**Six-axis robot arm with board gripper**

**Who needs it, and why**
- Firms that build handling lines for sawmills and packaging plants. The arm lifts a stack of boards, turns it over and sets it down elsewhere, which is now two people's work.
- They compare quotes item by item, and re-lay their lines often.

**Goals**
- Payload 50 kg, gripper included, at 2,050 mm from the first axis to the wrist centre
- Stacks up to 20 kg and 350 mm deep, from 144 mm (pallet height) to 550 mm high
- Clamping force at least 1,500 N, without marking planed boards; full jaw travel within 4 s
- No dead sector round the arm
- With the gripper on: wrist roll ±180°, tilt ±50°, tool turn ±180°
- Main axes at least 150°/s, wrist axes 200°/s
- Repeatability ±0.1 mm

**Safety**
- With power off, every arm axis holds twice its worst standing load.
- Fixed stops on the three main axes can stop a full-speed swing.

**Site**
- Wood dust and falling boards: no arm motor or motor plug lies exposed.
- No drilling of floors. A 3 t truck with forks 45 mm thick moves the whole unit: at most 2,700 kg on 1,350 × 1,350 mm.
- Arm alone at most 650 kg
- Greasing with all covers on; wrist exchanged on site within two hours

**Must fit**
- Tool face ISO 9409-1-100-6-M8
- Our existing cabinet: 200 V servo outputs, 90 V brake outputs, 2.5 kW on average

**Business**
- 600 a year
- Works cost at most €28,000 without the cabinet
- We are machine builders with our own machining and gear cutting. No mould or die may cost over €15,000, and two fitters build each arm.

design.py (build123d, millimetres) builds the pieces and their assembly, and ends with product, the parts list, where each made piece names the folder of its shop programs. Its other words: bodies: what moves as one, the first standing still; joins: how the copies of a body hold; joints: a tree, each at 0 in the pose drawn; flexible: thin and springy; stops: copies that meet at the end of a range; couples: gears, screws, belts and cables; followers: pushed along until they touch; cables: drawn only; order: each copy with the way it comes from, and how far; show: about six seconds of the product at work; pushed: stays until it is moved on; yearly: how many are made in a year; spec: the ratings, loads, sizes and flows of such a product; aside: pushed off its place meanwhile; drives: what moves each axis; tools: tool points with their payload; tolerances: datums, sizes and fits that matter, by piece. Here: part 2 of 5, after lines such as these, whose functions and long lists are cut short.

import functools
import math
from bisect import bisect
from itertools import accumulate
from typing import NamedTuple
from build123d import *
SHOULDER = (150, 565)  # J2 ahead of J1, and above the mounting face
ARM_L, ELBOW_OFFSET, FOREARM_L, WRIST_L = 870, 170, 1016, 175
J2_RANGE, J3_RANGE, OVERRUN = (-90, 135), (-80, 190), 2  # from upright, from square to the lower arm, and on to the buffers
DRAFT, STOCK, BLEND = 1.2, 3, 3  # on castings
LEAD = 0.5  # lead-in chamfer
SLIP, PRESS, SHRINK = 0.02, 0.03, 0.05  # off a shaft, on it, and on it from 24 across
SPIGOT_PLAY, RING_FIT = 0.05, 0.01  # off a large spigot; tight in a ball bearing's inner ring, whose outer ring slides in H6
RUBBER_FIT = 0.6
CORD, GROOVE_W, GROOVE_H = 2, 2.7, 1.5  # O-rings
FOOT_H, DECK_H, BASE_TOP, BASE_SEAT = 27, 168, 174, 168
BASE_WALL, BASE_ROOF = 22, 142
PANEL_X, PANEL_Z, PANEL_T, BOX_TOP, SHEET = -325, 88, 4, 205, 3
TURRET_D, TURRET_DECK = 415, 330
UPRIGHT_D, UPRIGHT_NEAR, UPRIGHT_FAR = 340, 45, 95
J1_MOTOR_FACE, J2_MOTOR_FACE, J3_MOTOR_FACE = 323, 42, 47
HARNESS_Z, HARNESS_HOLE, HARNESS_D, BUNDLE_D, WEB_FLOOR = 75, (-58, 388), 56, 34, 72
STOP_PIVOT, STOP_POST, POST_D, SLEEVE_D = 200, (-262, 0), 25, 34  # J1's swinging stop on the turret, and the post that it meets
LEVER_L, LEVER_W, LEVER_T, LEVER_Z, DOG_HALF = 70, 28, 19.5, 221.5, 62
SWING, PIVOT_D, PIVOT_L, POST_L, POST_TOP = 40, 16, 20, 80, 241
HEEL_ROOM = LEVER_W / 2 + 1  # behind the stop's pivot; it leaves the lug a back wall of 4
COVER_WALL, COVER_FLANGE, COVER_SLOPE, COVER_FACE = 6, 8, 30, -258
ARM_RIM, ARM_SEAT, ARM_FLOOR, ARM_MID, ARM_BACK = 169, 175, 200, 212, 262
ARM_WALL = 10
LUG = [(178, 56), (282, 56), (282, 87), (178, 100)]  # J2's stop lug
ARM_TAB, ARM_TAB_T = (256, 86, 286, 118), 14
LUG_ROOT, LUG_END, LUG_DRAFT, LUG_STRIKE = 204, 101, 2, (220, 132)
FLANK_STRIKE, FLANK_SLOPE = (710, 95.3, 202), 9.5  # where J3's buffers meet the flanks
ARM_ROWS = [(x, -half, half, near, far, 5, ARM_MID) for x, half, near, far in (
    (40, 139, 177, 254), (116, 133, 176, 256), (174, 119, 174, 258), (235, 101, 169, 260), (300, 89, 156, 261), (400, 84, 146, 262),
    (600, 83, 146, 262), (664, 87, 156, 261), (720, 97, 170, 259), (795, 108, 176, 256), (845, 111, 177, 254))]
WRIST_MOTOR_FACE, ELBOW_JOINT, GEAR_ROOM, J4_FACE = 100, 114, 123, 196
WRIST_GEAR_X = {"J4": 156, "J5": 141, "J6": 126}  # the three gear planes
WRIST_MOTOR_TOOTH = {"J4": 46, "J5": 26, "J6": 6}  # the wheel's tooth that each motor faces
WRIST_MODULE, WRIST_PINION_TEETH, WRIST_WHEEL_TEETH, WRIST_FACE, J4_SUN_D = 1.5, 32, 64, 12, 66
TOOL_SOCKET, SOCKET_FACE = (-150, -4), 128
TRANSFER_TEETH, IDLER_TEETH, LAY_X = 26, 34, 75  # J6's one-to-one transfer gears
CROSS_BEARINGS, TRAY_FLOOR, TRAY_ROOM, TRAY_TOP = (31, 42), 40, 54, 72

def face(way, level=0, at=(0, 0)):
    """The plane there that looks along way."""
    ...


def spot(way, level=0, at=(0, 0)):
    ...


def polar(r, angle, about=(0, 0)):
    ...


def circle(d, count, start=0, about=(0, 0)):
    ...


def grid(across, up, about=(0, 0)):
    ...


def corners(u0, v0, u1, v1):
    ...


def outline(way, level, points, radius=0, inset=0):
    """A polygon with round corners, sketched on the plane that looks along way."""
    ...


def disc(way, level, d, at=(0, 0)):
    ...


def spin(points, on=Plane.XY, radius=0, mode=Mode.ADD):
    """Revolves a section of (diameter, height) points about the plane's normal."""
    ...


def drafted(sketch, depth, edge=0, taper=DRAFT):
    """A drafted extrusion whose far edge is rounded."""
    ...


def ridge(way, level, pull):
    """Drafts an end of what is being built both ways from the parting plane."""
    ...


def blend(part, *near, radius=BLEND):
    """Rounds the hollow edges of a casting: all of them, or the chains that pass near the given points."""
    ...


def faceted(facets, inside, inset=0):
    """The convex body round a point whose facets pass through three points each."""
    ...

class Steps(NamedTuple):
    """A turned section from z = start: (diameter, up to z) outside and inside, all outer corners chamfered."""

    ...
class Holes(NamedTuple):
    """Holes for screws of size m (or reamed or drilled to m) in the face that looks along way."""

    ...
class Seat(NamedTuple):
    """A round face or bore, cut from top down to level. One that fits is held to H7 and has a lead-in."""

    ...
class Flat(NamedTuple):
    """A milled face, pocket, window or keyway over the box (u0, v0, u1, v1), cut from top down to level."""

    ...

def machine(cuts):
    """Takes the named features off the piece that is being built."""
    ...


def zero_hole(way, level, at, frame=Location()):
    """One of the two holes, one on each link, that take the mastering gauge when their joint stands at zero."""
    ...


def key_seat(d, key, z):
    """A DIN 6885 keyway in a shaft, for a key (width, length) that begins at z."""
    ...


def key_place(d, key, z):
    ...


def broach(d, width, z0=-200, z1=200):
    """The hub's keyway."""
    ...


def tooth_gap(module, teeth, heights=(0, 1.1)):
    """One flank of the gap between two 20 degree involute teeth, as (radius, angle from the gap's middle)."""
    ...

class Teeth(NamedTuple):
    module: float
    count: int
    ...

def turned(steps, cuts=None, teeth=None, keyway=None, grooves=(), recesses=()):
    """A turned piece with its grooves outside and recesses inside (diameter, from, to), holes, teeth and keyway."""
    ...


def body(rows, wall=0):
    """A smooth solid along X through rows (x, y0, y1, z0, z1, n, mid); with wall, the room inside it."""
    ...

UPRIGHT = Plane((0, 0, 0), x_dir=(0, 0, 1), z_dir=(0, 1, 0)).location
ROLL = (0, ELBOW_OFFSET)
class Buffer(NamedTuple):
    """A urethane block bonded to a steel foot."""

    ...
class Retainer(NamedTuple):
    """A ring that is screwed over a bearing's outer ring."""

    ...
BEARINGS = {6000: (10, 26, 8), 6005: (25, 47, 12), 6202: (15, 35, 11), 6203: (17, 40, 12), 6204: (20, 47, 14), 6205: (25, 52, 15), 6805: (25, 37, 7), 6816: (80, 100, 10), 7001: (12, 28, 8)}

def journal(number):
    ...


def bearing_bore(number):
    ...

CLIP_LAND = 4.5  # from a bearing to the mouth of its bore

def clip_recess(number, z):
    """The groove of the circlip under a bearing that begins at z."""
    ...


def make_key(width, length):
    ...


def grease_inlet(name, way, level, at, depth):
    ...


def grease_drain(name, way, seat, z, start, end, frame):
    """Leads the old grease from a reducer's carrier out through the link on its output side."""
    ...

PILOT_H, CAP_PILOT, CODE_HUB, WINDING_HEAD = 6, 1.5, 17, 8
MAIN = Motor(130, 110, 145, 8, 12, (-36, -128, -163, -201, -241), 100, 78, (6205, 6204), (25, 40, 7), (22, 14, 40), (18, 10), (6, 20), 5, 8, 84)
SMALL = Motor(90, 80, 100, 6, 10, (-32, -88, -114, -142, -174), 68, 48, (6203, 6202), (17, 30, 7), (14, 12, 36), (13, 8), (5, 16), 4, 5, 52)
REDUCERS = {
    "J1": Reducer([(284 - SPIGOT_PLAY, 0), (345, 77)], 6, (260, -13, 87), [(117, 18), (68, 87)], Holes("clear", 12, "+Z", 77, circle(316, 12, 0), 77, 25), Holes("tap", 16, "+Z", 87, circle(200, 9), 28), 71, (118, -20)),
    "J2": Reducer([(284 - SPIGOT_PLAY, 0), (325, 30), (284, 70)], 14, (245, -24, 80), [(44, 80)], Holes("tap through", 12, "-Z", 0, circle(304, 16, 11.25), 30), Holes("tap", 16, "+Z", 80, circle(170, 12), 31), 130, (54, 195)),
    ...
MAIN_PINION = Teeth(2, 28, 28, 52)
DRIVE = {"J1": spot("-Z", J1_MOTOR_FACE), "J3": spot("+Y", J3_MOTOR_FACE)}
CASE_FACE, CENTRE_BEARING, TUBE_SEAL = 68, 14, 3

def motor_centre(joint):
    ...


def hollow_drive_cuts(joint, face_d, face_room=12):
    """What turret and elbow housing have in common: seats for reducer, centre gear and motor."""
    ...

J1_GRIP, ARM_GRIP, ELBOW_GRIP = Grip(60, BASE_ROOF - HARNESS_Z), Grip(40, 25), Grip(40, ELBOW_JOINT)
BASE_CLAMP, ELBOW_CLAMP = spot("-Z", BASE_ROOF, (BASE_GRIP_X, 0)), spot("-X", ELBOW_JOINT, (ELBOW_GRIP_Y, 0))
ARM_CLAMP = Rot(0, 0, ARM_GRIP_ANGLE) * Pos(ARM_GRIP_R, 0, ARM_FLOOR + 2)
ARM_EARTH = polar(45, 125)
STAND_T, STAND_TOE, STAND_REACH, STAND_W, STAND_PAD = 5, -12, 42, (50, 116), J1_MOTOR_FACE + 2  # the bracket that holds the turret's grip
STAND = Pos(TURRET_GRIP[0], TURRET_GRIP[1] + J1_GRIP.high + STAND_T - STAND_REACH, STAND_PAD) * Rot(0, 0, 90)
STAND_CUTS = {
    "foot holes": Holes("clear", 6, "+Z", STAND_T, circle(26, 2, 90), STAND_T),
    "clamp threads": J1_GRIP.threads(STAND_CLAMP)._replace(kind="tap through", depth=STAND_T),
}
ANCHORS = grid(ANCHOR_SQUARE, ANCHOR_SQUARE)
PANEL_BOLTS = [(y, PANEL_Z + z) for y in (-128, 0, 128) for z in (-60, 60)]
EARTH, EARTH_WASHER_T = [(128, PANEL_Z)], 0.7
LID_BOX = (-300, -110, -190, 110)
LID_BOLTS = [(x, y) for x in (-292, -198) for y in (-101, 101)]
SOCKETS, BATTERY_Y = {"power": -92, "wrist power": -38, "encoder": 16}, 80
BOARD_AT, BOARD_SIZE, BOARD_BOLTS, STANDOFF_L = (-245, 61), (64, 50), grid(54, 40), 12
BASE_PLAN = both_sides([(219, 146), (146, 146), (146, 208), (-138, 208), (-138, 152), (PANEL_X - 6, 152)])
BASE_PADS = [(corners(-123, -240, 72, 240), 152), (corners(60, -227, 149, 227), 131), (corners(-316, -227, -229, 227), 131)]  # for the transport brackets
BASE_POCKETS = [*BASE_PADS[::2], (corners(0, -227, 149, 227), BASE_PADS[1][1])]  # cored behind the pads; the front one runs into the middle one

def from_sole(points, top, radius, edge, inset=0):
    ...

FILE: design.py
@functools.cache
def base_outside():
    with BuildPart() as base:
        add(from_sole(BASE_PLAN, DECK_H, 16, 10))
        add(from_sole(corners(-312, -222, 222, 222), FOOT_H + 2, 22, 4))  # foot
        for points, top in BASE_PADS:
            add(from_sole(points, top, 12, 6))
        add(drafted(outline("+Z", DECK_H - 14, corners(-322, -142, -176, 142), 24), BOX_TOP + STOCK - DECK_H + 14, 5, 12))  # connector box
        add(drafted(disc("+Z", DECK_H - 1, 330), BASE_TOP + STOCK - DECK_H + 1, taper=20))
        add(drafted(outline("+Z", DECK_H - 8, corners(-30, -199, 30, -176), 6), 20, 3, 5))  # J1's zero mark
        blend(base.part)
    return base.part


@functools.cache
def base_room():
    with BuildPart() as room:
        add(from_sole(BASE_PLAN, BASE_ROOF, 16, 10, BASE_WALL))
        for points, top in BASE_POCKETS:
            add(from_sole(points, top - BASE_WALL - 4, 12, 6, BASE_WALL + 4))
        for side in (-1, 1):  # the bridge between these openings holds the stop post
            add(drafted(outline("+Z", 130, corners(-288, side * 26, -202, side * 96), 16), 110, taper=3))
        add(drafted(disc("+Z", 130, 112), 80, taper=3))
        extrude(outline("+X", PANEL_X - 10, grid(230, 96, (0, PANEL_Z)), 12), 40)  # window behind the panel
    return room.part


J1_DRAIN = (DRIVE["J1"] * Pos(*polar(*REDUCERS["J1"].drain))).position
BASE_CUTS = {
    "sole": Flat("-Z", 0, -7, (-400, -310, 290, 310)),
    "carrier screws": Holes("clear", 16, "-Z", 141, REDUCERS["J1"].output.at, 38, 3),
    "top face": Seat("+Z", BASE_TOP, BASE_TOP + 6, 340),
    "carrier seat": Seat("+Z", BASE_SEAT, BASE_TOP, REDUCERS["J1"].carrier[0], fits=True),
    "lid face": Flat("+Z", BOX_TOP, BOX_TOP + 6, (-390, -210, -110, 210)),
    "lid threads": Holes("tap", 6, "+Z", BOX_TOP, LID_BOLTS, 11),
    "post seat": Seat("+Z", POST_TOP - POST_L, BOX_TOP, POST_D, STOP_POST, fits=True),
    **grease_drain("J1", "+Z", BASE_SEAT, BASE_SEAT - 15, J1_DRAIN.X, 216, Pos(0, J1_DRAIN.Y)),
    "J1 zero hole": zero_hole("+Y", 238, (0, 100)),
    "anchor holes": Holes("clear", 20, "+Z", FOOT_H + 3, ANCHORS, FOOT_H + 3, 3),
    "panel face, lower half": Flat("-Z", 100, -7, (PANEL_X - 24, -180, PANEL_X, 180), 11),
    "panel face, upper half": Flat("+Z", 99, DECK_H + 2, (PANEL_X - 24, -180, PANEL_X, 180), 11),
    "locating holes": Holes("drill", 6, "+Z", FOOT_H + 2, [(x, y) for x in (-151, 157) for y in (-212, 212)], FOOT_H + 5),
    "panel threads": Holes("tap", 6, "-X", PANEL_X, PANEL_BOLTS, 11),
    "earth thread": Holes("tap", 6, "-X", PANEL_X, EARTH, 14),
    "clamp threads": J1_GRIP.threads(BASE_CLAMP),
    **{f"{name} pad threads": Holes("tap", 12, way, side * 238, [(-58, 135), (52, 135)], 20) for name, way, side in (("near", "-Y", -1), ("far", "+Y", 1))},
    **{f"{name} wing threads": Holes("tap", 10, way, side * 227, [(-278, 45), (-278, 105)], 18) for name, way, side in (("near", "-Y", -1), ("far", "+Y", 1))},
}


def make_base():
    with BuildPart() as base:
        add(base_outside())
        add(base_room(), mode=Mode.SUBTRACT)
        machine(BASE_CUTS)
    return base.part


PANEL = spot("+X", PANEL_X - PANEL_T)
SOCKET_BOLTS, BATTERY_BOLTS = grid(32, 83), grid(50, 83)  # Han 10B bulkhead housing
PANEL_CUTS = {
    "screw holes": Holes("clear", 6, "-Z", 0, PANEL_BOLTS, PANEL_T),
    "earth hole": Holes("clear", 6, "-Z", 0, EARTH, PANEL_T),
    "socket threads": Holes("tap through", 4, "-Z", 0, [(y + u, PANEL_Z + v) for y in SOCKETS.values() for u, v in SOCKET_BOLTS], PANEL_T),
    "battery threads": Holes("tap through", 4, "-Z", 0, [(BATTERY_Y + u, PANEL_Z + v) for u, v in BATTERY_BOLTS], PANEL_T),
}


def make_connector_panel():
    with BuildPart() as panel:
        with BuildSketch(Plane((0, PANEL_Z, 0))):
            RectangleRounded(274, 138, 6)
            with Locations(*[(y, 0) for y in SOCKETS.values()]):
                RectangleRounded(36, 66, 3, mode=Mode.SUBTRACT)
            with Locations((BATTERY_Y, 0)):
                RectangleRounded(62, 62, 3, mode=Mode.SUBTRACT)
        extrude(amount=PANEL_T)
        machine(PANEL_CUTS)
    return panel.part


@functools.cache
def make_socket(bolts, hood=0):
    """A heavy-duty bulkhead connector with its locking levers; with hood, its plug as well."""
    with BuildPart() as socket:
        extrude(outline("+Z", 0, grid(43, bolts + 10), 4), 4)
        extrude(outline("+Z", 0, grid(40, bolts - 10), 5), 28)
        extrude(outline("+Z", 12, grid(48, 22), 2), 10)
        if hood:
            add(drafted(outline("+Z", 28, grid(43, bolts - 7), 8), hood, 3, 4))
            for z in (-13, 13):
                extrude(disc("+Z", 28 + hood, 19, (0, z)), 16)  # glands
        else:
            extrude(outline("+Z", 14, grid(33, bolts - 18), 3), 14, mode=Mode.SUBTRACT)
        extrude(outline("-Z", 0, grid(34, bolts - 20), 3), 14)  # crimp insert
        machine({"flange holes": Holes("clear", 4, "+Z", 4, grid(32, bolts), 4)})
    return socket.part


def make_battery_box():
    with BuildPart() as box:
        extrude(outline("+Z", 0, grid(70, 93), 5), 4)
        add(drafted(outline("+Z", 4, grid(66, 68), 8), 40, 4))
        extrude(outline("-Z", 0, grid(60, 60), 4), 18)
        machine({"flange holes": Holes("clear", 4, "+Z", 4, BATTERY_BOLTS, 4)})
    return box.part


STANDOFFS = [(BOARD_AT[0] + u, BOARD_AT[1] + v) for u, v in BOARD_BOLTS]
BOX_LID_CUTS = {
    "screw holes": Holes("clear", 6, "+Z", SHEET, LID_BOLTS, SHEET),
    "standoff holes": Holes("ream", 4.2, "+Z", SHEET, STANDOFFS, SHEET),
}


def make_box_lid():
    with BuildPart() as lid:
        extrude(outline("+Z", 0, corners(*LID_BOX), 8), SHEET)
        extrude(disc("+Z", 0, POST_D + 2, STOP_POST), SHEET, mode=Mode.SUBTRACT)
        machine(BOX_LID_CUTS)
    return lid.part


def make_post_sleeve():
    return turned(Steps(BOX_TOP + SHEET, [(SLEEVE_D, POST_TOP)], [(POST_D - RUBBER_FIT, POST_TOP)], 1))


BOARD_HOLES = Holes("drill", 3.2, "+Z", 1.6, BOARD_BOLTS, 1.6)


def make_backup_board():
    with BuildPart() as board:
        extrude(outline("+Z", 0, grid(*BOARD_SIZE)), BOARD_HOLES.depth)
        machine({"screw holes": BOARD_HOLES})
    return board.part


# ================================================================ turret
J2_BUFFER, J2_BOSS_DEPTH = Buffer(75, 56, 55, 8), 50


def j2_buffer_seat(angle, a, b):
    """On the turret, square to the lug's face from a to b when the arm stands at this angle."""
    (x, z), along = LUG_STRIKE, (Vector(b) - Vector(a)).normalized()
    out, lean = along.cross(Vector(0, 0, 1)), math.tan(math.radians(LUG_DRAFT))
    strike = Vector(*a, z) + along * (x - a[0]) / along.X - out * (LUG_ROOT - z) * lean
    return Pos(SHOULDER[0], 0, SHOULDER[1]) * Rot(0, angle, 0) * UPRIGHT * J2_BUFFER.seat(strike, (out - Vector(0, 0, lean)).normalized())


J2_BUFFER_SEATS = [j2_buffer_seat(J2_RANGE[0] - OVERRUN, *LUG[:2]), j2_buffer_seat(J2_RANGE[1] + OVERRUN, *LUG[2:])]
HOUSING_BOLTS = [polar(104, a, SHOULDER) for a in (42, 138, 215, 285)]
PINION_CORE_D = MAIN_PINION.tip + 6  # the J1 pinion's room stays as cast, and two case threads lie close behind its wall


@functools.cache
def upright_outline():
    """The shoulder disc and its web, seen from the side."""
    with BuildSketch(Plane.XZ) as side:
        Polygon((-140, 285), (150, 285), (190, 266), (222, 266), (232, 345), polar(UPRIGHT_D / 2 - 1, -27, SHOULDER), SHOULDER, (10, 645), (-76, 612), align=None)
        fillet([v for v in side.vertices() if math.dist((v.X, v.Y), SHOULDER) > UPRIGHT_D / 2], 16)
        with Locations(SHOULDER):
            Circle(UPRIGHT_D / 2 + 1)
    return side.sketch


def buffer_boss(seat):
    """The cast abutment behind one of J2's buffers; the buffer lies on its drafted side."""
    side, root, half = Plane(seat), UPRIGHT_NEAR + 4, J2_BUFFER.length / 2 + 4
    middle = side.origin + side.y_dir * (root - side.origin.Y) / side.y_dir.Y
    points = [middle + side.x_dir * u - side.z_dir * v for u, v in corners(-half, 0, half, J2_BOSS_DEPTH)]
    plan = outline("+Y", root, [(p.X, p.Z) for p in points], 7) & outline("+Y", root, corners(-200, 260, 300, 700))
    return drafted(plan, side.origin.Y + J2_BUFFER.width / 2 + 2 - root, taper=LUG_DRAFT)


@functools.cache
def turret_outside():
    floor = J1_MOTOR_FACE - CASE_FACE
    with BuildPart() as turret:
        add(drafted(-upright_outline().face(), UPRIGHT_FAR + STOCK, 4))
        split(bisect_by=face("+Y", UPRIGHT_NEAR + 1))
        fillet(turret.faces().sort_by(Axis.Y)[0].edges(), 4)
        add(drafted(outline("-Y", UPRIGHT_FAR + STOCK, [(-110, 338), (146, 338), (146, 382), (70, 388), (-15, 460), (-19, 484), (-84, 484)], 10), UPRIGHT_FAR + STOCK - WEB_FLOOR, 5, 3), mode=Mode.SUBTRACT)  # web pocket
        with BuildPart():
            spin([(0, floor - 12), (TURRET_D, floor - 12), (TURRET_D, 276), (378, 290), (378, TURRET_DECK - 7), (358, TURRET_DECK + 3), (0, TURRET_DECK + 3)], radius=4)
            ridge("-Z", floor - 7, "+Y")
            ridge("+Z", TURRET_DECK, "+Y")
        add(drafted(outline("-Y", 0, corners(-195, 271, -20, TURRET_DECK + 1), 20), 176, 14))  # lobe under the J1 motor
        add(drafted(outline("+Y", UPRIGHT_NEAR + 4, corners(60, 305, 88, 392), 12), 91, 9))  # rib
        for way in ("-Y", "+Y"):
            add(drafted(outline(way, 0, [(180, 262), (180, LEVER_Z - 1), (232, LEVER_Z - 1), (233, 250), (214, 272)], 5), DOG_HALF, 3))  # carries J1's swinging stop
        add(drafted(disc("-Y", UPRIGHT_NEAR + 2, 256, SHOULDER), STOCK + 2, taper=20))
        add(drafted(disc("-Y", UPRIGHT_NEAR, 178, SHOULDER), UPRIGHT_NEAR - J2_MOTOR_FACE + STOCK, taper=3))  # J2 motor boss
        add(drafted(disc("-Y", UPRIGHT_FAR + STOCK, 243, SHOULDER), 27, 5, 3), mode=Mode.SUBTRACT)
        blend(turret.part, (0, UPRIGHT_FAR, TURRET_DECK), (TURRET_D / 2 - 10, -DOG_HALF, 260))
        add([buffer_boss(seat) for seat in J2_BUFFER_SEATS])
    return turret.part


@functools.cache
def turret_rooms():
    """The cored gear room, and the harness's way through the web."""
    with BuildPart() as rooms:
        spin([(0, 190), (254, 190), (254, 268), (282, 274), (282, 296), (0, 296)], radius=3)
        ridge("-Z", 205, "+Y")
        spin(corners(0, MAIN_PINION.z0 - 2, PINION_CORE_D, MAIN_PINION.z1 + 5), Plane(DRIVE["J1"] * Pos(*motor_centre("J1"))), 3)
        add(drafted(disc("+Y", 30, HARNESS_D - 4, HARNESS_HOLE), 100))
    return rooms.part


TURRET_CUTS = {
    **hollow_drive_cuts("J1", 352),
    "gate": Flat("-Z", 284, 240, (-250, -40, 1.5 - TURRET_D / 2, 40)),
    "locating holes": Holes("drill", 8, "+Z", TURRET_DECK + 1, [polar(171, a) for a in (-75, -45, -15, 45, 105, 135)], 84),
    "bracket pad": Flat("+Z", 0, 8, (STAND_TOE - 6, -STAND_W[0] / 2 - 6, STAND_REACH, STAND_W[0] / 2 + 6), frame=STAND),
    "bracket threads": Holes("tap", 6, "+Z", 0, STAND_CUTS["foot holes"].at, 13, frame=STAND),
    "pivot thread": Holes("tap", 12, "-Z", LEVER_Z + PIVOT_L, [(STOP_PIVOT, 0)], 22),
    **{f"{name} stop way": Flat("-Z", LEVER_Z + PIVOT_L, LEVER_Z - 3, (start, -half, LEVER_L, half), 11, Pos(STOP_PIVOT, 0) * Rot(0, 0, angle))
       for name, angle, start, half in (("near", -SWING, -HEEL_ROOM, LEVER_W / 2), ("far", SWING, -HEEL_ROOM, LEVER_W / 2), ("middle", 0, 5, 18))},
    "J2 reducer face": Seat("+Y", UPRIGHT_FAR, UPRIGHT_FAR + 5, UPRIGHT_D + 4, SHOULDER),
    "J2 reducer seat": Seat("+Y", UPRIGHT_FAR - 15, UPRIGHT_FAR, 284, SHOULDER, fits=True),
    "J2 carrier room": Seat("+Y", UPRIGHT_FAR - 27, UPRIGHT_FAR - 15, 250, SHOULDER),
    "J2 motor seat": Seat("+Y", J2_MOTOR_FACE - 4, UPRIGHT_FAR - 27, MAIN.pilot, SHOULDER, fits=True),
    "bush seat": Seat("+Y", UPRIGHT_NEAR - 1, WEB_FLOOR, HARNESS_D, HARNESS_HOLE, fits=True),
    **{f"{name} buffer threads": J2_BUFFER.threads(seat) for name, seat in zip(("rear", "front"), J2_BUFFER_SEATS)},
    "J2 motor face": Seat("-Y", J2_MOTOR_FACE, J2_MOTOR_FACE - 5, 200, SHOULDER),
    "J2 motor O-ring step": Seat("-Y", J2_MOTOR_FACE + GROOVE_H, J2_MOTOR_FACE, MAIN.pilot + 2 * GROOVE_W, SHOULDER),
    "J2 motor lead-in": Seat("-Y", J2_MOTOR_FACE + PILOT_H, J2_MOTOR_FACE + GROOVE_H, MAIN.pilot, SHOULDER, fits=True),
    "J2 motor threads": Holes("tap", MAIN.bolt, "-Y", J2_MOTOR_FACE, MAIN.bolts(SHOULDER), 15),
    "housing face": Seat("-Y", UPRIGHT_NEAR, UPRIGHT_NEAR - 4, 262, SHOULDER, spigot=182),
    "housing threads": Holes("tap", 8, "-Y", UPRIGHT_NEAR, HOUSING_BOLTS, 14),
    "J2 case screws": Holes("clear", 12, "-Y", UPRIGHT_NEAR, circle(304, 16, 11.25, SHOULDER), UPRIGHT_FAR - UPRIGHT_NEAR, 13),
    **grease_inlet("J1", "+Z", TURRET_DECK - 2.7, (20, 132), 34),
    **grease_inlet("J2", "+Z", 734.6, (SHOULDER[0], 74), 47),
    "J1 zero hole": zero_hole("+Y", TURRET_D / 2, (0, 264)),
    "J2 zero hole": zero_hole("+X", SHOULDER[0] + UPRIGHT_D / 2, (70, SHOULDER[1])),
}


def make_turret():
    with BuildPart() as turret:
        add(turret_outside())
        add(turret_rooms(), mode=Mode.SUBTRACT)
        machine(TURRET_CUTS)
    return turret.part


SWING_STOP_CUTS = {"pivot seat": Seat("+Z", -0.5, LEVER_T, PIVOT_D, fits=True)}


def make_swing_stop():
    """The post swings it against a cheek of the turret, so J1 stops just past half a turn each way.

    The stop holds the motor's stall torque and a slow overrun, not a full-speed swing, which the controller brakes before it; post and pivot are renewed after a strike."""
    with BuildPart() as lever:
        with BuildSketch(Plane((LEVER_L / 2, 0, 0))):
            SlotCenterToCenter(LEVER_L, LEVER_W)
        extrude(amount=LEVER_T)
        machine(SWING_STOP_CUTS)
    return lever.part


def make_stop_pivot():
    """Shoulder screw ISO 7379, from its shoulder's end."""
    with BuildPart() as screw:
        spin(Steps(-18, [(12, 0), (PIVOT_D - SPIGOT_PLAY, PIVOT_L), (24, PIVOT_L + 11)]).section())
        with BuildSketch(Plane.XY.offset(PIVOT_L + 11)):
            RegularPolygon(4, 6, major_radius=False)
        extrude(amount=-6, mode=Mode.SUBTRACT)
    return screw.part


# ================================================================ shoulder housing and cover
SLOPE = Pos(0, -212, 338) * Rot(90 - COVER_SLOPE, 0, 0)  # their joint face: x as the turret's, y up the slope
HOUSING_BACK = UPRIGHT_NEAR - 2
HOUSING_SIDE = [(-241, 392), (-198, 333), (195, 333), (258, 460), (258, 676), (15, 676), (-241, 590)]
COVER_RIM = [(-238, 64), (-196, 0), (192, 0), (255, 142), (257, 388), (15, 388), (-239, 289)]
COVER_BOLTS = [(-170, 16), (0, 16), (176, 16), (244, 146), (248, 270), (247, 377), (135, 379), (12, 377), (-120, 326), (-230, 281), (-229, 80)]


@functools.cache
def shoulder_housing_outside():
    with BuildPart() as housing:
        add(drafted(outline("-Y", HOUSING_BACK, HOUSING_SIDE, 16), 300))
        add(drafted(disc("+Y", HOUSING_BACK - 1, 220, SHOULDER), UPRIGHT_NEAR + STOCK - HOUSING_BACK + 1, taper=8))
        for at in HOUSING_BOLTS:
            add(drafted(disc("+Y", HOUSING_BACK - 1, 32, at), UPRIGHT_NEAR + STOCK - HOUSING_BACK + 1, taper=8))
        split(bisect_by=Plane(SLOPE).offset(STOCK), keep=Keep.BOTTOM)
    return housing.part


@functools.cache
def shoulder_housing_room():
    with BuildPart() as room:
        add(drafted(outline("-Y", UPRIGHT_NEAR - 8, HOUSING_SIDE, 11, COVER_WALL), 290))
        split(bisect_by=Plane(SLOPE).offset(-COVER_FLANGE - 1), keep=Keep.BOTTOM)
        fillet(room.faces().sort_by(Axis.Y)[-1].edges(), 4)
        extrude(SLOPE * outline("+Z", -18, COVER_RIM, 10, 21), 26)  # mouth
        extrude(outline("+Z", 325, corners(-172, -172, 60, 32), 14), 25)  # J1 motor and harness come up through the floor
    return room.part


SHOULDER_HOUSING_CUTS = {
    "back face": Seat("+Y", UPRIGHT_NEAR, UPRIGHT_NEAR + 5, 250, SHOULDER),
    "gate": Flat("+Y", HOUSING_BACK - 11, UPRIGHT_NEAR + 5, (95, 290, 165, 333.5)),
    "boss hole": Seat("+Y", UPRIGHT_NEAR - 10, UPRIGHT_NEAR, 184, SHOULDER),
    "harness hole": Seat("+Y", UPRIGHT_NEAR - 10, UPRIGHT_NEAR, HARNESS_D + 10, HARNESS_HOLE),
    "screw holes": Holes("clear", 8, "+Y", UPRIGHT_NEAR, HOUSING_BOLTS, 8),
    "joint face": Flat("+Z", 0, 5, (-320, -80, 340, 460), frame=SLOPE),
    "cover threads": Holes("tap", 6, "+Z", 0, COVER_BOLTS, 11.5, frame=SLOPE),
}


def make_shoulder_housing():
    with BuildPart() as housing:
        add(shoulder_housing_outside())
        add(shoulder_housing_room(), mode=Mode.SUBTRACT)
        machine(SHOULDER_HOUSING_CUTS)
    return housing.part


def shoulder_dome(inset):
    """The cover's facets, through corners of its face (x and z on the turret) and of its foot (on the flange)."""
    top = lambda x, z, y=COVER_FACE: Plane(SLOPE).to_local_coords(Vector(x, y, z))
    foot = lambda x, y: Vector(x, y, COVER_FLANGE)
    facets = [
        (top(12, 391), top(152, 391), top(12, 652)),  # face
        (top(12, 391), top(12, 652), top(-225, 580, -190)),  # rear face
        (foot(-186, 25), foot(180, 25), top(12, 386)),  # underside
        (foot(178, 25), foot(235, 152), top(158, 391)),  # chin
        (foot(240, 158), foot(240, 368), top(230, 652, -208)),  # front
        (top(198, 490), top(198, 652), top(230, 652, -214)),  # its bevel
        (foot(15, 368), foot(240, 368), top(12, 654)),  # roof
        (foot(15, 368), foot(-222, 276), top(30, 654)),  # its slope
        (foot(-222, 80), foot(-222, 275), top(-219, 575, -184)),  # rear
        ((0, 0, -60), (1, 0, -60), (0, 1, -60)),
    ]
    with BuildPart() as dome:
        add(faceted(facets, (0, 200, 30), inset))
        fillet([e for e in dome.edges() if e.bounding_box().max.Z > -59], 9 - inset)
        split(bisect_by=Plane.XY.offset(-STOCK if inset else COVER_FLANGE - 3))
        extrude(outline("+Z", -STOCK, COVER_RIM, 12, 22 if inset else 5), 220, taper=DRAFT, mode=Mode.INTERSECT)
    return dome.part


@functools.cache
def shoulder_cover_outside():
    with BuildPart() as cover:
        add(drafted(outline("+Z", -STOCK, COVER_RIM, 14), COVER_FLANGE + STOCK, 2, 3))
        add(shoulder_dome(0))
        blend(cover.part, radius=2)
    return cover.part


SHOULDER_COVER_CUTS = {
    "joint face": Flat("-Z", 0, -5, (-320, -80, 340, 460)),
    "screw holes": Holes("clear", 6, "-Z", 0, COVER_BOLTS, COVER_FLANGE),
}


def make_shoulder_cover():
    with BuildPart() as cover:
        add(shoulder_cover_outside())
        add(shoulder_dome(COVER_WALL), mode=Mode.SUBTRACT)
        machine(SHOULDER_COVER_CUTS)
    return cover.part


# ================================================================ lower arm
class Hub(NamedTuple):
    x: int
    d: int
    pocket: int
    lid: int
    sunk: int  # the carrier screws' heads; the harness passes over J2's

    def lid_bolts(self, about=(0, 0)):
        return circle(self.lid - 18, 6, 30, about)


HUBS = {"J2": Hub(0, 300, 206, 246, 6), "J3": Hub(ARM_L, 240, 166, 204, 3)}
GROMMET_D, GROMMET_BORE = 70, BUNDLE_D + 4  # the harness turns in it


@functools.cache
def arm_outside():
    with BuildPart() as arm:
        add(body(ARM_ROWS))
        for hub in HUBS.values():
            spin([(0, ARM_RIM - STOCK), (hub.d - 6, ARM_RIM - STOCK), (hub.d, ARM_MID), (hub.d - 4, 242), (hub.lid + 8, ARM_BACK + STOCK), (0, ARM_BACK + STOCK)], face("+Z", 0, (hub.x, 0)))
        add(drafted(outline("-Z", LUG_ROOT, LUG, 9), LUG_ROOT - LUG_END, 4, LUG_DRAFT))
        blend(arm.part, (230, 56, 165))
        for side in ("-Z", "+Z"):
            add(drafted(outline(side, ARM_MID, corners(*ARM_TAB), 6), ARM_TAB_T / 2, 3, LUG_DRAFT))
    return arm.part


def hub_pocket(hub):
    return drafted(disc("+Z", ARM_FLOOR + 2, hub.pocket + 2, (hub.x, 0)), 110)


@functools.cache
def arm_room():
    """One core from hub to hub."""
    with BuildPart() as room:
        add(body(ARM_ROWS, ARM_WALL))
        for hub in HUBS.values():
            extrude(disc("-Z", ARM_FLOOR + 2, hub.d - 30, (hub.x, 0)), 60, mode=Mode.SUBTRACT)
            extrude(disc("+Z", ARM_BACK - 17, hub.d - 30, (hub.x, 0)), 30, mode=Mode.SUBTRACT)
            add(hub_pocket(hub))
    return room.part


def hub_cuts(joint):
    hub, r = HUBS[joint], REDUCERS[joint]
    at = (hub.x, 0)
    return {
        f"{joint} rim": Seat("-Z", ARM_RIM, ARM_RIM - 7, hub.d + 4, at),
        f"{joint} carrier seat": Seat("-Z", ARM_SEAT, ARM_RIM, r.carrier[0], at, fits=True),
        f"{joint} lid face": Seat("+Z", ARM_BACK, ARM_BACK + 5, hub.lid + 24, at),
        f"{joint} carrier screws": Holes("clear", r.output.m, "+Z", ARM_FLOOR + 3, [(hub.x + u, v) for u, v in r.output.at], ARM_FLOOR + 3 - ARM_SEAT, hub.sunk),
        f"{joint} lid threads": Holes("tap", 6, "+Z", ARM_BACK, hub.lid_bolts(at), 11),
        **grease_drain(joint, "-Z", ARM_SEAT, ARM_SEAT + 13, r.drain[0], hub.d / 2 - 1, Pos(*at) * Rot(0, 0, r.drain[1])),
        f"{joint} zero hole": zero_hole("+Y", hub.d / 2, (0, ARM_MID - 7), Pos(*at) * Rot(0, 0, 180 * (joint == "J3"))),
    }


ARM_CUTS = {**hub_cuts("J2"), **hub_cuts("J3"), "cable tube hole": Seat("-Z", ARM_FLOOR + 4, ARM_SEAT, 100, (ARM_L, 0)),
            "gate": Flat("+Z", ARM_MID - 18, ARM_BACK, (-190, -40, 1 - HUBS["J2"].d / 2, 40)), "clamp threads": ARM_GRIP.threads(ARM_CLAMP),
            "earth face": Seat("+Z", ARM_FLOOR, ARM_FLOOR + 3, 46, ARM_EARTH), "earth thread": Holes("tap", 6, "+Z", ARM_FLOOR, [ARM_EARTH], 13)}


def make_lower_arm():
    with BuildPart() as arm:
        add(arm_outside())
        add(arm_room(), mode=Mode.SUBTRACT)
        machine(ARM_CUTS)
    return arm.part


def arm_lid_holes(joint):
    return Holes("clear", 6, "+Z", SHEET, HUBS[joint].lid_bolts(), SHEET)


def make_arm_lid(joint):
    """Closes a hub on the far side; the harness enters through the lower one."""
    with BuildPart() as lid:
        with BuildSketch():
            Circle(HUBS[joint].lid / 2)
            if joint == "J2":
                Circle(GROMMET_D / 2, mode=Mode.SUBTRACT)
        extrude(amount=SHEET)
        machine({"screw holes": arm_lid_holes(joint)})
    return lid.part


def make_grommet():
    return turned(Steps(-2, [(GROMMET_D + 4, 0), (GROMMET_D, SHEET), (GROMMET_D + 10, SHEET + 3)], [(GROMMET_BORE, SHEET + 3)]))


LUG_T, LUG_BARREL = 1, (9, 20, 3.5)  # an earth lead's ring lug: its barrel's ends and height


def make_earth_lug():
    start, end, high = LUG_BARREL
    with BuildPart() as lug:
        extrude(disc("+Z", 0, 12), LUG_T)
        extrude(outline("+Z", 0, corners(0, -3, end, 3)), LUG_T)
        extrude(disc("+X", start, 2 * high - LUG_T, (0, high)), end - start)
        extrude(disc("+Z", 0, 6.4), LUG_T, mode=Mode.SUBTRACT)
    return lug.part


# ================================================================ elbow
WRIST_CENTRES = WRIST_MODULE * (WRIST_PINION_TEETH + WRIST_WHEEL_TEETH) / 2
WRIST_MOTOR_ANGLE = {joint: tooth * 360 / WRIST_WHEEL_TEETH for joint, tooth in WRIST_MOTOR_TOOTH.items()}
WRIST_MOTORS = {joint: polar(WRIST_CENTRES, angle, ROLL) for joint, angle in WRIST_MOTOR_ANGLE.items()}
HOOD_RIM, HOOD_NEAR, HOOD_SIDE, HOOD_FAR, HOOD_SHELF = J3_MOTOR_FACE - 0.5, -212, -135, 118, 133
HOOD_NOSE = [(-146, 106), (-213, 66), (-211, 22), (-196, -37), (-172, -82), (-122, -108), (-45, -105)]
HOOD_LOWER = [(150, 56), (56, 56), (-35, 102), *HOOD_NOSE, (150, -89)]
HOOD_CROWN = [(150, 283), (-96, 287), (-145, 248)]
FLUTES, FLUTE_X, HOOD_RIBS, HOOD_PAD, CASE_BOSS = (214, 126), 15, (160, 100), (62, -60, 100, 16), (146, 170)
HOOD_BOLTS = [*((HOOD_SIDE + 5, z) for z in FLUTES), (-55, 290), (55, 290), (HOOD_FAR + 10, 214), (HOOD_FAR + 10, 152)]
CHIN_BOLT = (-194, -72)
J3_MOTOR = tuple((DRIVE["J3"] * Pos(*motor_centre("J3"))).position)[::2]
J3_BUFFER, STOP_PAD, STOP_BLOCK_END, STOP_BLOCK_CORNER = Buffer(48, 48, 25, 6), 142, 226, (202, 198)
# Two dowels take the buffers' blow in shear, and the screws in the block's foot keep it from tipping
STOP_BLOCK_BOLTS, STOP_FOOT_BOLTS, STOP_BLOCK_PINS = [(178, 139), (171, 184)], [(137, 122), (138, 146)], [(167, 118), (170, 160)]
STOP_HEEL, STOP_FOOT_T, STOP_PIN_D, STOP_PIN_L = (124, 160), 16, 16, 40
J3_BUFFER_SEATS = [Rot(0, angle, 0) * Pos(0, 0, -ARM_L) * UPRIGHT * J3_BUFFER.seat((FLANK_STRIKE[0], side * FLANK_STRIKE[1], FLANK_STRIKE[2]), Vector(polar(1, side * (90 + FLANK_SLOPE))))
                   for angle, side in ((J3_RANGE[0] - OVERRUN, 1), (J3_RANGE[1] + OVERRUN, -1))]


@functools.cache
def elbow_outside():
    web, motor = J3_MOTOR_FACE + 1, J3_MOTOR
    with BuildPart() as case:  # the wrist's gear case
        extrude(outline("+X", ELBOW_JOINT, [(0, 303), (-141, 297), (-141, 50), (0, 46), (141, 50), (141, 297)], 40), 70)
        extrude(outline("+Z", 0, [(90, -141), (172, -141), (176, 0), (172, 141), (90, 141)], 12), 320, mode=Mode.INTERSECT)
    with BuildPart() as wall:  # closes the cover in front of the J3 motor
        extrude(outline("+X", ELBOW_JOINT, [(web + 10, -92), (0, -94), (-213, -88), (-213, 52), (-130, 56), (-120, 80), (web + 10, 80)], 8), 30)
        extrude(outline("+Z", -100, [(90, -220), (129, -220), (134, 0), (132, 70), (90, 70)]), 200, mode=Mode.INTERSECT)
    with BuildPart() as housing:
        add([case.part, wall.part])
        spin([(0, 160), (222, 160), (218, 190), (180, J4_FACE + 9), (0, J4_FACE + 9)], face("+X", 0, ROLL), 4)
        ridge("+X", J4_FACE + STOCK + 1, "+Y")
        add(drafted(outline("-X", ELBOW_JOINT, [(-112, 262), (112, 262), (112, 152), (40, 146), (40, 50), (-66, 50), (-66, 146), (-112, 152)], 10), ELBOW_JOINT - WRIST_MOTOR_FACE + STOCK, taper=3))
        add(drafted(outline("+Y", web, [(126, HOOD_SHELF - 1), (-160, HOOD_SHELF - 1), (-164, 95), *HOOD_NOSE[1:], (126, -90)], 8), 12, 3))
        add(drafted(disc("+Y", web, 263), CASE_FACE - 1 + STOCK))  # J3 barrel
        add(drafted(outline("+Y", web, [(40, -70), (130, -40), (130, 129), (40, 127)], 12), 62, 8))  # its neck to the gear case
        add(drafted(outline("+Y", web - 1 - STOCK, grid(134, 134, motor), 14), 30, 5))  # J3 motor pad
        add(drafted(disc("+Y", web, 88, motor), 63, 10))
        add(drafted(disc("-Y", J3_MOTOR_FACE + CASE_FACE + STOCK, 164), 44, 5, 3), mode=Mode.SUBTRACT)
        blend(housing.part, (175, 0, 280), (-70, 100, -100))
        add(drafted(outline("+Y", 0, [(120, 62), (168, 62), (195, 90), (195, 206), (120, 206)], 12), STOP_PAD + STOCK))  # solid corner of the gear case, with the stop block's pad
        add(drafted(outline("+Y", 0, [(116, -30), (131, -30), (150, 64), (116, 64)], 5), 106))  # gusset under it
        for z in FLUTES:  # bosses of the cover's screws
            add(drafted(outline("-Y", HOOD_SIDE, corners(ELBOW_JOINT + 2, z - 11, 152, z + 11), 6), 12, 4))
        add(drafted(disc("-Y", HOOD_SIDE, 24, CASE_BOSS), 12, 4, 5))  # round boss between them
    return housing.part

@functools.cache
def elbow_room():
    """The cored room of the three wrist gear pairs."""
    with BuildPart() as room:
        extrude(outline("+X", GEAR_ROOM + 1, [(-120, 64), (30, 64), (64, 168), (120, 206), (120, 281), (-120, 281)], 30), 36)
        fillet(room.edges().filter_by(Plane.YZ), 5)
        spin([(0, 140), (122, 140), (122, 250), (0, 253)], face("+X", 0, ROLL), 4)
        spin([(0, 140), (60, 140), (60, 173), (0, 173)], face("+X", 0, WRIST_MOTORS["J4"]), 3)
        add(drafted(outline("+Y", 20, corners(136, 96, 158, 146), 10), 78, 6))  # cores the corner out
        add(drafted(disc("+Y", J3_MOTOR_FACE - 10, 46, J3_MOTOR), 58, 6))  # and the J3 pinion's room
    return room.part


ELBOW_CUTS = {
    **hollow_drive_cuts("J3", 266, 30),
    "stop pad": Flat("+Y", STOP_PAD, STOP_PAD + 6, (100, 40, 210, 230)),
    "stop block threads": Holes("tap", 12, "+Y", STOP_PAD, STOP_BLOCK_BOLTS + STOP_FOOT_BOLTS, 29),
    "stop block pin holes": Holes("ream", STOP_PIN_D, "+Y", STOP_PAD, STOP_BLOCK_PINS, STOP_PIN_L / 2 + 1),
    **grease_inlet("J3", "-Z", -131, (0, 78), 48),
    "J3 zero hole": zero_hole("-X", -151.2, (88, 0)),
    "J4 zero hole": zero_hole("+Z", ELBOW_OFFSET + 110, (184, 0)),
    "J4 face": Seat("+X", J4_FACE, J4_FACE + 7, 230, ROLL),
    "J4 reducer seat": Seat("+X", J4_FACE - 24, J4_FACE, 140, ROLL, fits=True),
    "J6 shaft face": Seat("+X", GEAR_ROOM, GEAR_ROOM + 3, 104, ROLL),
    "J6 bearing seat": Seat("+X", GEAR_ROOM - 9, GEAR_ROOM, bearing_bore(6000), ROLL, fits=True),
    "J6 shaft room": Seat("+X", GEAR_ROOM - 11, GEAR_ROOM - 9, 21, ROLL),
    "J4 case threads": Holes("tap", 8, "+X", J4_FACE, circle(157, 8, 22.5, ROLL), 14),
    "socket face": Flat("+X", SOCKET_FACE, SOCKET_FACE + 8, (-230, -110, -122, 44)),
    "socket window": Flat("+X", ELBOW_JOINT - 1, SOCKET_FACE, (*grid(36, 52, TOOL_SOCKET)[0], *grid(36, 52, TOOL_SOCKET)[2]), 5.5),  # Han 6B panel cut-out
    "socket threads": Holes("tap", 4, "+X", SOCKET_FACE, grid(32, 70, TOOL_SOCKET), 9.5),
    "chin screw": Holes("clear", 6, "+X", SOCKET_FACE, [CHIN_BOLT], SOCKET_FACE - ELBOW_JOINT),
    "case nipple face": Seat("+X", 170, 178, 22, (98, 258)),
    "case nipple thread": Holes("tap through", 6, "+X", 170, [(98, 258)], 11),
    "case outlet face": Seat("+X", 170, 178, 22, (-98, 84)),
    "case outlet thread": Holes("tap through", 6, "+X", 170, [(-98, 84)], 11),
    "wrist motor face": Flat("-X", WRIST_MOTOR_FACE, WRIST_MOTOR_FACE - 5, (-140, 146, 140, 290)),
    "J4 motor face": Flat("-X", WRIST_MOTOR_FACE, WRIST_MOTOR_FACE - 5, (-90, 30, 32, 160), 10),
    **{f"{joint} motor O-ring step": Seat("-X", WRIST_MOTOR_FACE + GROOVE_H, WRIST_MOTOR_FACE, SMALL.pilot + 2 * GROOVE_W, at) for joint, at in WRIST_MOTORS.items()},
    **{f"{joint} motor seat": Seat("-X", WRIST_MOTOR_FACE + PILOT_H + 1, WRIST_MOTOR_FACE + GROOVE_H, SMALL.pilot, at, fits=True) for joint, at in WRIST_MOTORS.items()},
    **{f"{joint} pinion way": Seat("-X", GEAR_ROOM + 3, WRIST_MOTOR_FACE + PILOT_H + 1, 55, at) for joint, at in WRIST_MOTORS.items()},
    "wrist motor threads": Holes("tap", SMALL.bolt, "-X", WRIST_MOTOR_FACE, [p for at in WRIST_MOTORS.values() for p in SMALL.bolts(at)], 12),
    "cover threads": Holes("tap", 6, "-X", ELBOW_JOINT, HOOD_BOLTS, 12),
    "clamp threads": ELBOW_GRIP.threads(ELBOW_CLAMP),
}


def make_elbow_housing():
    with BuildPart() as housing:
        add(elbow_outside())
        add(elbow_room(), mode=Mode.SUBTRACT)
        machine(ELBOW_CUTS)
    return housing.part


STOP_BLOCK_REAR = Pos(J3_BUFFER_SEATS[1].position.X, 0, J3_BUFFER_SEATS[1].position.Z) * Rot(0, J3_RANGE[1] + OVERRUN - FLANK_SLOPE - 180, 0)
STOP_BLOCK_CUTS = {
    "foot": Flat("+Y", STOP_PAD + STOP_FOOT_T, STOP_BLOCK_END, (-44, -50, 0, 80), frame=STOP_BLOCK_REAR),
    "foot holes": Holes("clear", 12, "+Y", STOP_PAD + STOP_FOOT_T, STOP_FOOT_BOLTS, STOP_FOOT_T),
    "pin holes": Holes("ream", STOP_PIN_D, "+Y", STOP_BLOCK_END, STOP_BLOCK_PINS, STOP_BLOCK_END - STOP_PAD),
    "screw holes": Holes("clear", 12, "+Y", STOP_BLOCK_END, STOP_BLOCK_BOLTS, STOP_BLOCK_END - STOP_PAD),
    **{f"{name} buffer threads": J3_BUFFER.threads(seat) for name, seat in zip(("lower", "rear"), J3_BUFFER_SEATS)},
}


def stop_block_outline():
    """Its underside is the seat of J3's lower buffer; the cut over the foot leaves the rear one's."""
    (front, top), (lower, rear) = STOP_BLOCK_CORNER, map(Plane, J3_BUFFER_SEATS)
    under, behind = (Axis(side.origin, side.x_dir) for side in (lower, rear))
    ridge_end, heel, toe = ((p.X, p.Z) for p in (behind.intersect(face("+Z", top)), *(under.intersect(face("+X", x)) for x in (STOP_HEEL[0], front))))
    return outline("+Y", STOP_PAD, [ridge_end, STOP_HEEL, heel, toe, (front, top)], 3)


def make_stop_block():
    with BuildPart() as block:
        extrude(stop_block_outline(), STOP_BLOCK_END - STOP_PAD)
        machine(STOP_BLOCK_CUTS)
    return block.part


@functools.cache
def elbow_hood(inset):
    """The elbow cover's outside; with inset, the room in it."""
    flange = ELBOW_JOINT - 10
    with BuildPart() as hood:
        add(drafted(outline("-Y", HOOD_RIM, [*HOOD_CROWN, (-170, 40), (150, 20)], 24 - inset, inset), HOOD_RIM - HOOD_SIDE - inset, 18 - inset))
        for z in FLUTES:  # flutes for the screws
            add(drafted(outline("+Y", HOOD_SIDE - 1, corners(FLUTE_X, z - 15, 170, z + 15), 12 + inset, -inset), 15 + inset, 5 + inset, 15), mode=Mode.SUBTRACT)
        add(drafted(outline("-Y", HOOD_RIM, HOOD_LOWER, 22 - inset, inset), HOOD_RIM - HOOD_NEAR - inset, 12 - inset))
        add(drafted(outline("+Y", HOOD_RIM, [*HOOD_CROWN, (-159.4, HOOD_SHELF), (150, HOOD_SHELF)], 24 - inset, inset), HOOD_FAR - HOOD_RIM - inset, 14 - inset))
        peak, heel, toe, side = (-139, -124, 250), (-152, -204, 92), (-42, -182, 90), (-46, -134, 160)
        with BuildPart() as bulge:  # room for the cables' bends
            add(faceted([(peak, heel, toe), (peak, toe, side), (peak, heel, (-156, -100, 92)), (toe, side, (-20, -134, 90)),
                         ((0, 0, 70), (1, 0, 70), (0, 1, 70)), ((0, -110, 0), (1, -110, 0), (0, -110, 1)), ((0, 0, 243), (1, 0, 243), (0, -130, 238))], (-100, -140, 120), inset))
            fillet(bulge.edges(), 6 - inset * 0.6)
        if inset:
            extrude(outline("+X", 88, corners(-220, -100, CHIN_BOLT[0] + 8, CHIN_BOLT[1] + 8), 6), 70, mode=Mode.SUBTRACT)
        else:
            extrude(outline("+X", flange, [(HOOD_RIM, 302), (-90, 299), (HOOD_SIDE - 4, 258), (HOOD_SIDE - 4, 60), (0, 60), (0, 136), (HOOD_FAR + 21, 138), (HOOD_FAR + 21, 262), (95, 300)], 10), 30)
            for z in HOOD_RIBS:
                add(drafted(outline("-Y", HOOD_SIDE + 1, corners(FLUTE_X, z - 6, flange + 6, z + 6), 5), 4, 2, 10))
            add(drafted(outline("-Y", HOOD_NEAR + 1, corners(*HOOD_PAD), 6), 3, 1, 10))  # raised pad
            split(bisect_by=face("-X", ELBOW_JOINT + STOCK))
    return hood.part


ELBOW_COVER_CUTS = {
    "joint face": Flat("+X", ELBOW_JOINT, ELBOW_JOINT + 5, (-280, -160, 210, 370)),
    "screw holes": Holes("clear", 6, "+X", ELBOW_JOINT, HOOD_BOLTS, 16),
    "chin thread": Holes("tap", 6, "+X", ELBOW_JOINT, [CHIN_BOLT], 13),
}


def make_elbow_cover():
    with BuildPart() as cover:
        add(elbow_hood(0))
        add(elbow_hood(COVER_WALL), mode=Mode.SUBTRACT)
        machine(ELBOW_COVER_CUTS)
    return cover.part


# ---------------------------------------------------------------- the wrist's gears and shafts (z along J4, from J3)
WRIST_PINIONS = {joint: Teeth(WRIST_MODULE, WRIST_PINION_TEETH, x - WRIST_MOTOR_FACE, x - WRIST_MOTOR_FACE + WRIST_FACE) for joint, x in WRIST_GEAR_X.items()}
WRIST_WHEELS = {joint: Teeth(WRIST_MODULE, WRIST_WHEEL_TEETH, x, x + WRIST_FACE) for joint, x in WRIST_GEAR_X.items()}
J4_SUN_THREADS = Holes("tap", 5, "-Z", WRIST_WHEELS["J4"].z1 - 2, circle(52, 4), 10)
J4_GEAR_CUTS = {"screw holes": Holes("clear", 5, "-Z", WRIST_GEAR_X["J4"], J4_SUN_THREADS.at, 10, 5.5)}


class Mitre(NamedTuple):
    """A catalogue mitre gear, measured from the apex of its cone."""

    module: float
    count: int
    face: int
    bore: int
    hub: int
    front: int
    back: int
    key: tuple


LARGE_MITRE, SMALL_MITRE = Mitre(2, 26, 10, 24, 36, 25, 44, (4, 10)), Mitre(1.5, 20, 7, 10, 20, 11, 24, (3, 10))
MITRE = {"J5": LARGE_MITRE, "J6": SMALL_MITRE}
MITRE_KEY = (SMALL_MITRE.bore, SMALL_MITRE.key, SMALL_MITRE.front + 1.5)

# The wrist's two input shafts (z back from the wrist centre) are built up on a bench, with their mitre gears, in a cartridge that slides into the neck.
# Both gears overhang the cartridge's two bearings, which a pair of spacers, ground together, holds apart.
# A thrust washer sets the J6 gear to the J5 gear, and a shim under the cartridge's flange sets the mesh.
# The long shafts slide in on greased splines, J5's first, with 2 mm of float, so the wrist comes off as a unit
NECK_BEARINGS, STUB_COLLAR, NECK_SEAL, SEAL_W = (46, 70), (82, 92), 84, 7
NECK_SPACERS = NECK_BEARINGS[0] + BEARINGS[6005][2]
STUB_ENDS, THRUST_T, END_FLOAT, NEEDLE_L, NEEDLE_SEAL_L = (26, 108), 2, 0.1, 10, 3
CARTRIDGE_D, CARTRIDGE_FLANGE, CARTRIDGE_SHIM, WRIST_SPIGOT = 56, (152, 157), 1, 84
HUB_SEAL, HUB_BEARING, HUB_FLOOR = 252, 262, 274
CIRCLIP_BORE, CIRCLIP_T, CIRCLIP_GROOVE = 23.9, 1.2, 1.3  # DIN 471, 25
SPLINES = {"J5": Teeth(0.8, 28, FOREARM_L - 172, FOREARM_L - 152), "J6": Teeth(0.5, 22, FOREARM_L - 140, FOREARM_L - 124)}
SPLINE_HOLES, HOB_ROOM = {"J5": (150, 173), "J6": (122, 140)}, 11
STUBS = {  # the seats over needle bearings are only just tight, and their keys take the torque
    "J5": Steps(STUB_ENDS[0], [(24 + RING_FIT, LARGE_MITRE.back + 1), (journal(6005), STUB_COLLAR[0]), (30, STUB_COLLAR[1]), (24 + RING_FIT, STUB_ENDS[1])],
                [(16, STUB_ENDS[0] + NEEDLE_L), (14, STUB_ENDS[1] - NEEDLE_L - NEEDLE_SEAL_L), (16, STUB_ENDS[1])], 0.3),
    "J6": Steps(SMALL_MITRE.front, [(10 + PRESS, SMALL_MITRE.back), (12, STUB_ENDS[1] + THRUST_T + END_FLOAT), (18, SPLINE_HOLES["J6"][1])], edge=0.3),
}
J6_SOCKET, SOCKET_MOUTH = Holes("ream", 10, "+Z", SPLINE_HOLES["J6"][1], [(0, 0)], 21, blind=True), 13
J5_COUPLING = Steps(STUB_COLLAR[1], [(36, 176)], [(24, SPLINE_HOLES["J5"][0]), (21, SPLINE_HOLES["J5"][1]), (24.5, 176)], 1)
COUPLING_KEYWAY = (24, LARGE_MITRE.key[0], STUB_COLLAR[1], STUB_ENDS[1] + 2)
CARTRIDGE = Steps(NECK_BEARINGS[0] - CLIP_LAND, [(CARTRIDGE_D - SLIP, CARTRIDGE_FLANGE[0]), (76, CARTRIDGE_FLANGE[1])],
                  [(bearing_bore(6005), STUB_COLLAR[0]), (39, NECK_SEAL), (42, STUB_COLLAR[1]), (44, CARTRIDGE_FLANGE[1])])
CARTRIDGE_RECESS = clip_recess(6005, NECK_BEARINGS[0])
CARTRIDGE_HOLES = Holes("clear", 4, "+Z", CARTRIDGE_FLANGE[1], circle(66, 4, 45), 5)
# The J5 wheel's tooth load goes through a ball bearing beside it, which floats in the J4 gear, into that reducer's input bearings; the hub's bearing locates the shaft.
# The J6 shaft runs inside on two needle bearings: one behind a seal in the gear case's grease, and a pilot that is greased for life between two seals
WHEEL_BEARING, REAR_NEEDLE, PILOT_NEEDLE = WRIST_GEAR_X["J4"], 166, SPLINES["J5"].z1 - 15
J5_SHAFT = Steps(WRIST_GEAR_X["J5"], [(24 + RING_FIT, WHEEL_BEARING), (journal(6005), HUB_FLOOR + 4), (25 - 2 * SLIP, SPLINES["J5"].z0 - HOB_ROOM), (SPLINES["J5"].tip, SPLINES["J5"].z1)],
                 [(16.3, REAR_NEEDLE), (16, REAR_NEEDLE + NEEDLE_L + NEEDLE_SEAL_L), (14, PILOT_NEEDLE - NEEDLE_SEAL_L), (16, SPLINES["J5"].z1)])
J6_SHAFT = Steps(GEAR_ROOM - 9, [(journal(6000), GEAR_ROOM - 1), (10 + PRESS, WRIST_WHEELS["J6"].z1), (SPLINES["J6"].tip, SPLINES["J6"].z1)])
SPLINE_RELIEF = {joint: (t.tip - 4.8 * t.module, t.z0 - HOB_ROOM, t.z0) for joint, t in SPLINES.items()}
CIRCLIP_GROOVES = [(CIRCLIP_BORE, z, z + CIRCLIP_GROOVE) for z in (HUB_BEARING - CIRCLIP_GROOVE, HUB_FLOOR)]
SHAFT_KEYS = {"J5": (24, LARGE_MITRE.key, WRIST_GEAR_X["J5"] + 1), "J6": (10, SMALL_MITRE.key, WRIST_GEAR_X["J6"])}
STUB_KEYS = {"J5": [(24, LARGE_MITRE.key, z) for z in (STUB_ENDS[0] + 6, STUB_COLLAR[1] + 3)], "J6": [MITRE_KEY]}


def wrist_wheel_steps(joint):
    t = WRIST_WHEELS[joint]
    return {"J4": Steps(t.z0, [(t.tip, t.z1)], [(bearing_bore(6805), WHEEL_BEARING + BEARINGS[6805][2] + 1), (33, J4_SUN_THREADS.level), (J4_SUN_D, t.z1)]),
            "J5": Steps(t.z0, [(t.tip, t.z1), (27, WHEEL_BEARING)], [(24, WHEEL_BEARING)], 0.3),  # the keyway runs out through the collar as an open slot
            "J6": Steps(GEAR_ROOM - 1, [(15, GEAR_ROOM), (22, t.z0), (t.tip, t.z1)], [(10, t.z1)], 0.3)}[joint]


WHEEL_KEYWAYS = {joint: (gear.bore, gear.key[0]) for joint, gear in MITRE.items()}


def make_wrist_wheel(joint):
    return turned(wrist_wheel_steps(joint), J4_GEAR_CUTS if joint == "J4" else None, WRIST_WHEELS[joint], WHEEL_KEYWAYS.get(joint))


def make_j4_sun_sleeve():
    return turned(Steps(J4_SUN_THREADS.level, [(J4_SUN_D - SLIP, J4_FACE), (J4_SUN_D + 6, J4_FACE + 5)], [(32, J4_FACE + 5)]), {"threads": J4_SUN_THREADS})


def long_shaft_cuts(joint):
    return {"keyway": key_seat(*SHAFT_KEYS[joint])}


def make_j5_shaft():
    return turned(J5_SHAFT, long_shaft_cuts("J5"), SPLINES["J5"], grooves=[SPLINE_RELIEF["J5"], *CIRCLIP_GROOVES])


def make_j6_shaft():
    return turned(J6_SHAFT, long_shaft_cuts("J6"), SPLINES["J6"], grooves=[SPLINE_RELIEF["J6"]])


@functools.cache
def make_circlip():
    with BuildPart() as clip:
        with BuildSketch():
            Circle(CIRCLIP_BORE / 2 + 3)
            Circle(CIRCLIP_BORE / 2, mode=Mode.SUBTRACT)
            Rectangle(CIRCLIP_BORE, 2, align=(Align.MIN, Align.CENTER), mode=Mode.SUBTRACT)
        extrude(amount=CIRCLIP_T)
    return clip.part


def stub_cuts(joint):
    return {f"{end} keyway": key_seat(*key) for end, key in zip(("front", "rear"), STUB_KEYS[joint])}


def spline_hole(joint):
    z0, z1 = SPLINE_HOLES[joint]
    extrude(outline("+Z", z0, SPLINES[joint].socket()), z1 - z0, mode=Mode.SUBTRACT)


def make_stub_shaft(joint):
    with BuildPart() as stub:
        spin(STUBS[joint].section())
        machine(stub_cuts(joint))
        if joint == "J6":
            machine({"socket": J6_SOCKET})
            spin([(0, J6_SOCKET.level), (SOCKET_MOUTH, J6_SOCKET.level), (0, J6_SOCKET.level - SOCKET_MOUTH / 2)], mode=Mode.SUBTRACT)
            spline_hole(joint)
    return stub.part


def make_j5_coupling():
    with BuildPart() as coupling:
        spin(J5_COUPLING.section())
        broach(*COUPLING_KEYWAY)
        spline_hole("J5")
    return coupling.part


def make_neck_cartridge():
    return turned(CARTRIDGE, {"screw holes": CARTRIDGE_HOLES}, recesses=[CARTRIDGE_RECESS])


def make_cartridge_shim():
    return turned(Steps(0, [(CARTRIDGE.outside[1][0], CARTRIDGE_SHIM)], [(CARTRIDGE_D + 0.5, CARTRIDGE_SHIM)], 0), {"screw holes": CARTRIDGE_HOLES._replace(level=CARTRIDGE_SHIM)})


@functools.cache
def make_mitre_gear(g):
    cone = g.module * g.count / math.sqrt(2)
    small, half = 1 - g.face / cone, math.sqrt(0.5)
    back = lambda high, wide=0: Vector((cone + high) * half, wide, (cone - high) * half)  # on the back cone, from the pitch point
    tip, root = back(g.module), back(-1.6 * g.module)
    flank = [polar(r, 1.1 * a) for r, a in tooth_gap(g.module, g.count * math.sqrt(2))]
    with BuildPart() as gear:
        spin([(g.bore, g.front), (2 * root.X * small, g.front), (2 * root.X * small, min(root.Z * small, g.front - 0.2)), (2 * tip.X * small, tip.Z * small),
              (2 * tip.X, tip.Z), (2 * root.X, root.Z), (g.hub, root.Z), (g.hub, g.back), (g.bore + 1, g.back), (g.bore, g.back - LEAD)])
        ends = []
        for size in (0.9 * small, 1.1):
            left, right = ([back(u - cone, side * v) * size for u, v in flank] for side in (1, -1))
            ends.append(Wire([*Wire.make_polygon([left[1], left[0], right[0], right[1]], close=False).edges(), Edge.make_three_point_arc(*right[1:]),
                              Edge.make_line(right[3], left[3]), Edge.make_three_point_arc(*left[:0:-1])]))
        with PolarLocations(0, g.count, 180 / g.count):
            add(Solid.make_loft(ends, ruled=True), mode=Mode.SUBTRACT)
        broach(g.bore, g.key[0])
    return gear.part


def make_input_shaft(g, end):
    with BuildPart() as shaft:
        spin(Steps(g.front + 1, [(g.bore + (SHRINK if g is LARGE_MITRE else PRESS), g.back), (g.bore + 2, end - 8), (g.bore + 8, end)]).section())
        add(key_place(g.bore, g.key, g.front + 2) * make_key(*g.key))
    return shaft.part


TRANSFER = Teeth(WRIST_MODULE, TRANSFER_TEETH, TRAY_ROOM + THRUST_T, TRAY_ROOM + THRUST_T + WRIST_FACE)
IDLER_GEAR = Teeth(WRIST_MODULE, IDLER_TEETH, TRANSFER.z0, TRAY_TOP - THRUST_T - 0.4)
IDLER_STEPS = Steps(IDLER_GEAR.z0, [(IDLER_GEAR.tip, IDLER_GEAR.z1)], [(16, IDLER_GEAR.z1)], 0.3)
IDLER_CENTRES = WRIST_MODULE * (TRANSFER_TEETH + IDLER_TEETH) / 2
IDLER_ANGLE = math.degrees(math.acos(LAY_X / 2 / IDLER_CENTRES))
IDLER_AT, IDLER_PIN_Z, IDLER_PIN_L = polar(IDLER_CENTRES, IDLER_ANGLE), TRAY_FLOOR + 3, 28
SHIM_T = 1 - END_FLOAT  # chosen at assembly; the lid takes the mitre gears' thrust
GEAR_SHAFT_CUTS = {"keyway": key_seat(*MITRE_KEY)}
GEAR_SHAFT = Steps(SMALL_MITRE.front, [(SMALL_MITRE.bore + PRESS, SMALL_MITRE.back), (journal(6202), CROSS_BEARINGS[1] + BEARINGS[6202][2]), (20, TRANSFER.z0),
                                       (TRANSFER.tip, TRANSFER.z1), (12 - SLIP, TRAY_TOP - 0.4)], edge=0.3)


@functools.cache
def make_gear_shaft():
    """The cross shaft on the J5 axis, and the lay shaft."""
    return turned(GEAR_SHAFT, GEAR_SHAFT_CUTS, TRANSFER)


def make_idler_gear():
    return turned(IDLER_STEPS, teeth=IDLER_GEAR)


# ================================================================ forearm
COLLAR_BOLTS, WRIST_BOLTS = circle(136, 12, 105), circle(100, 8, 22.5)
COLLAR_PIN, NECK_PIN = [(0, 68)], [(0, 50)]  # diamond pins clock forearm and wrist to the hub, which has J4's zero hole
HUB_RETAINER = Retainer(41, 57)
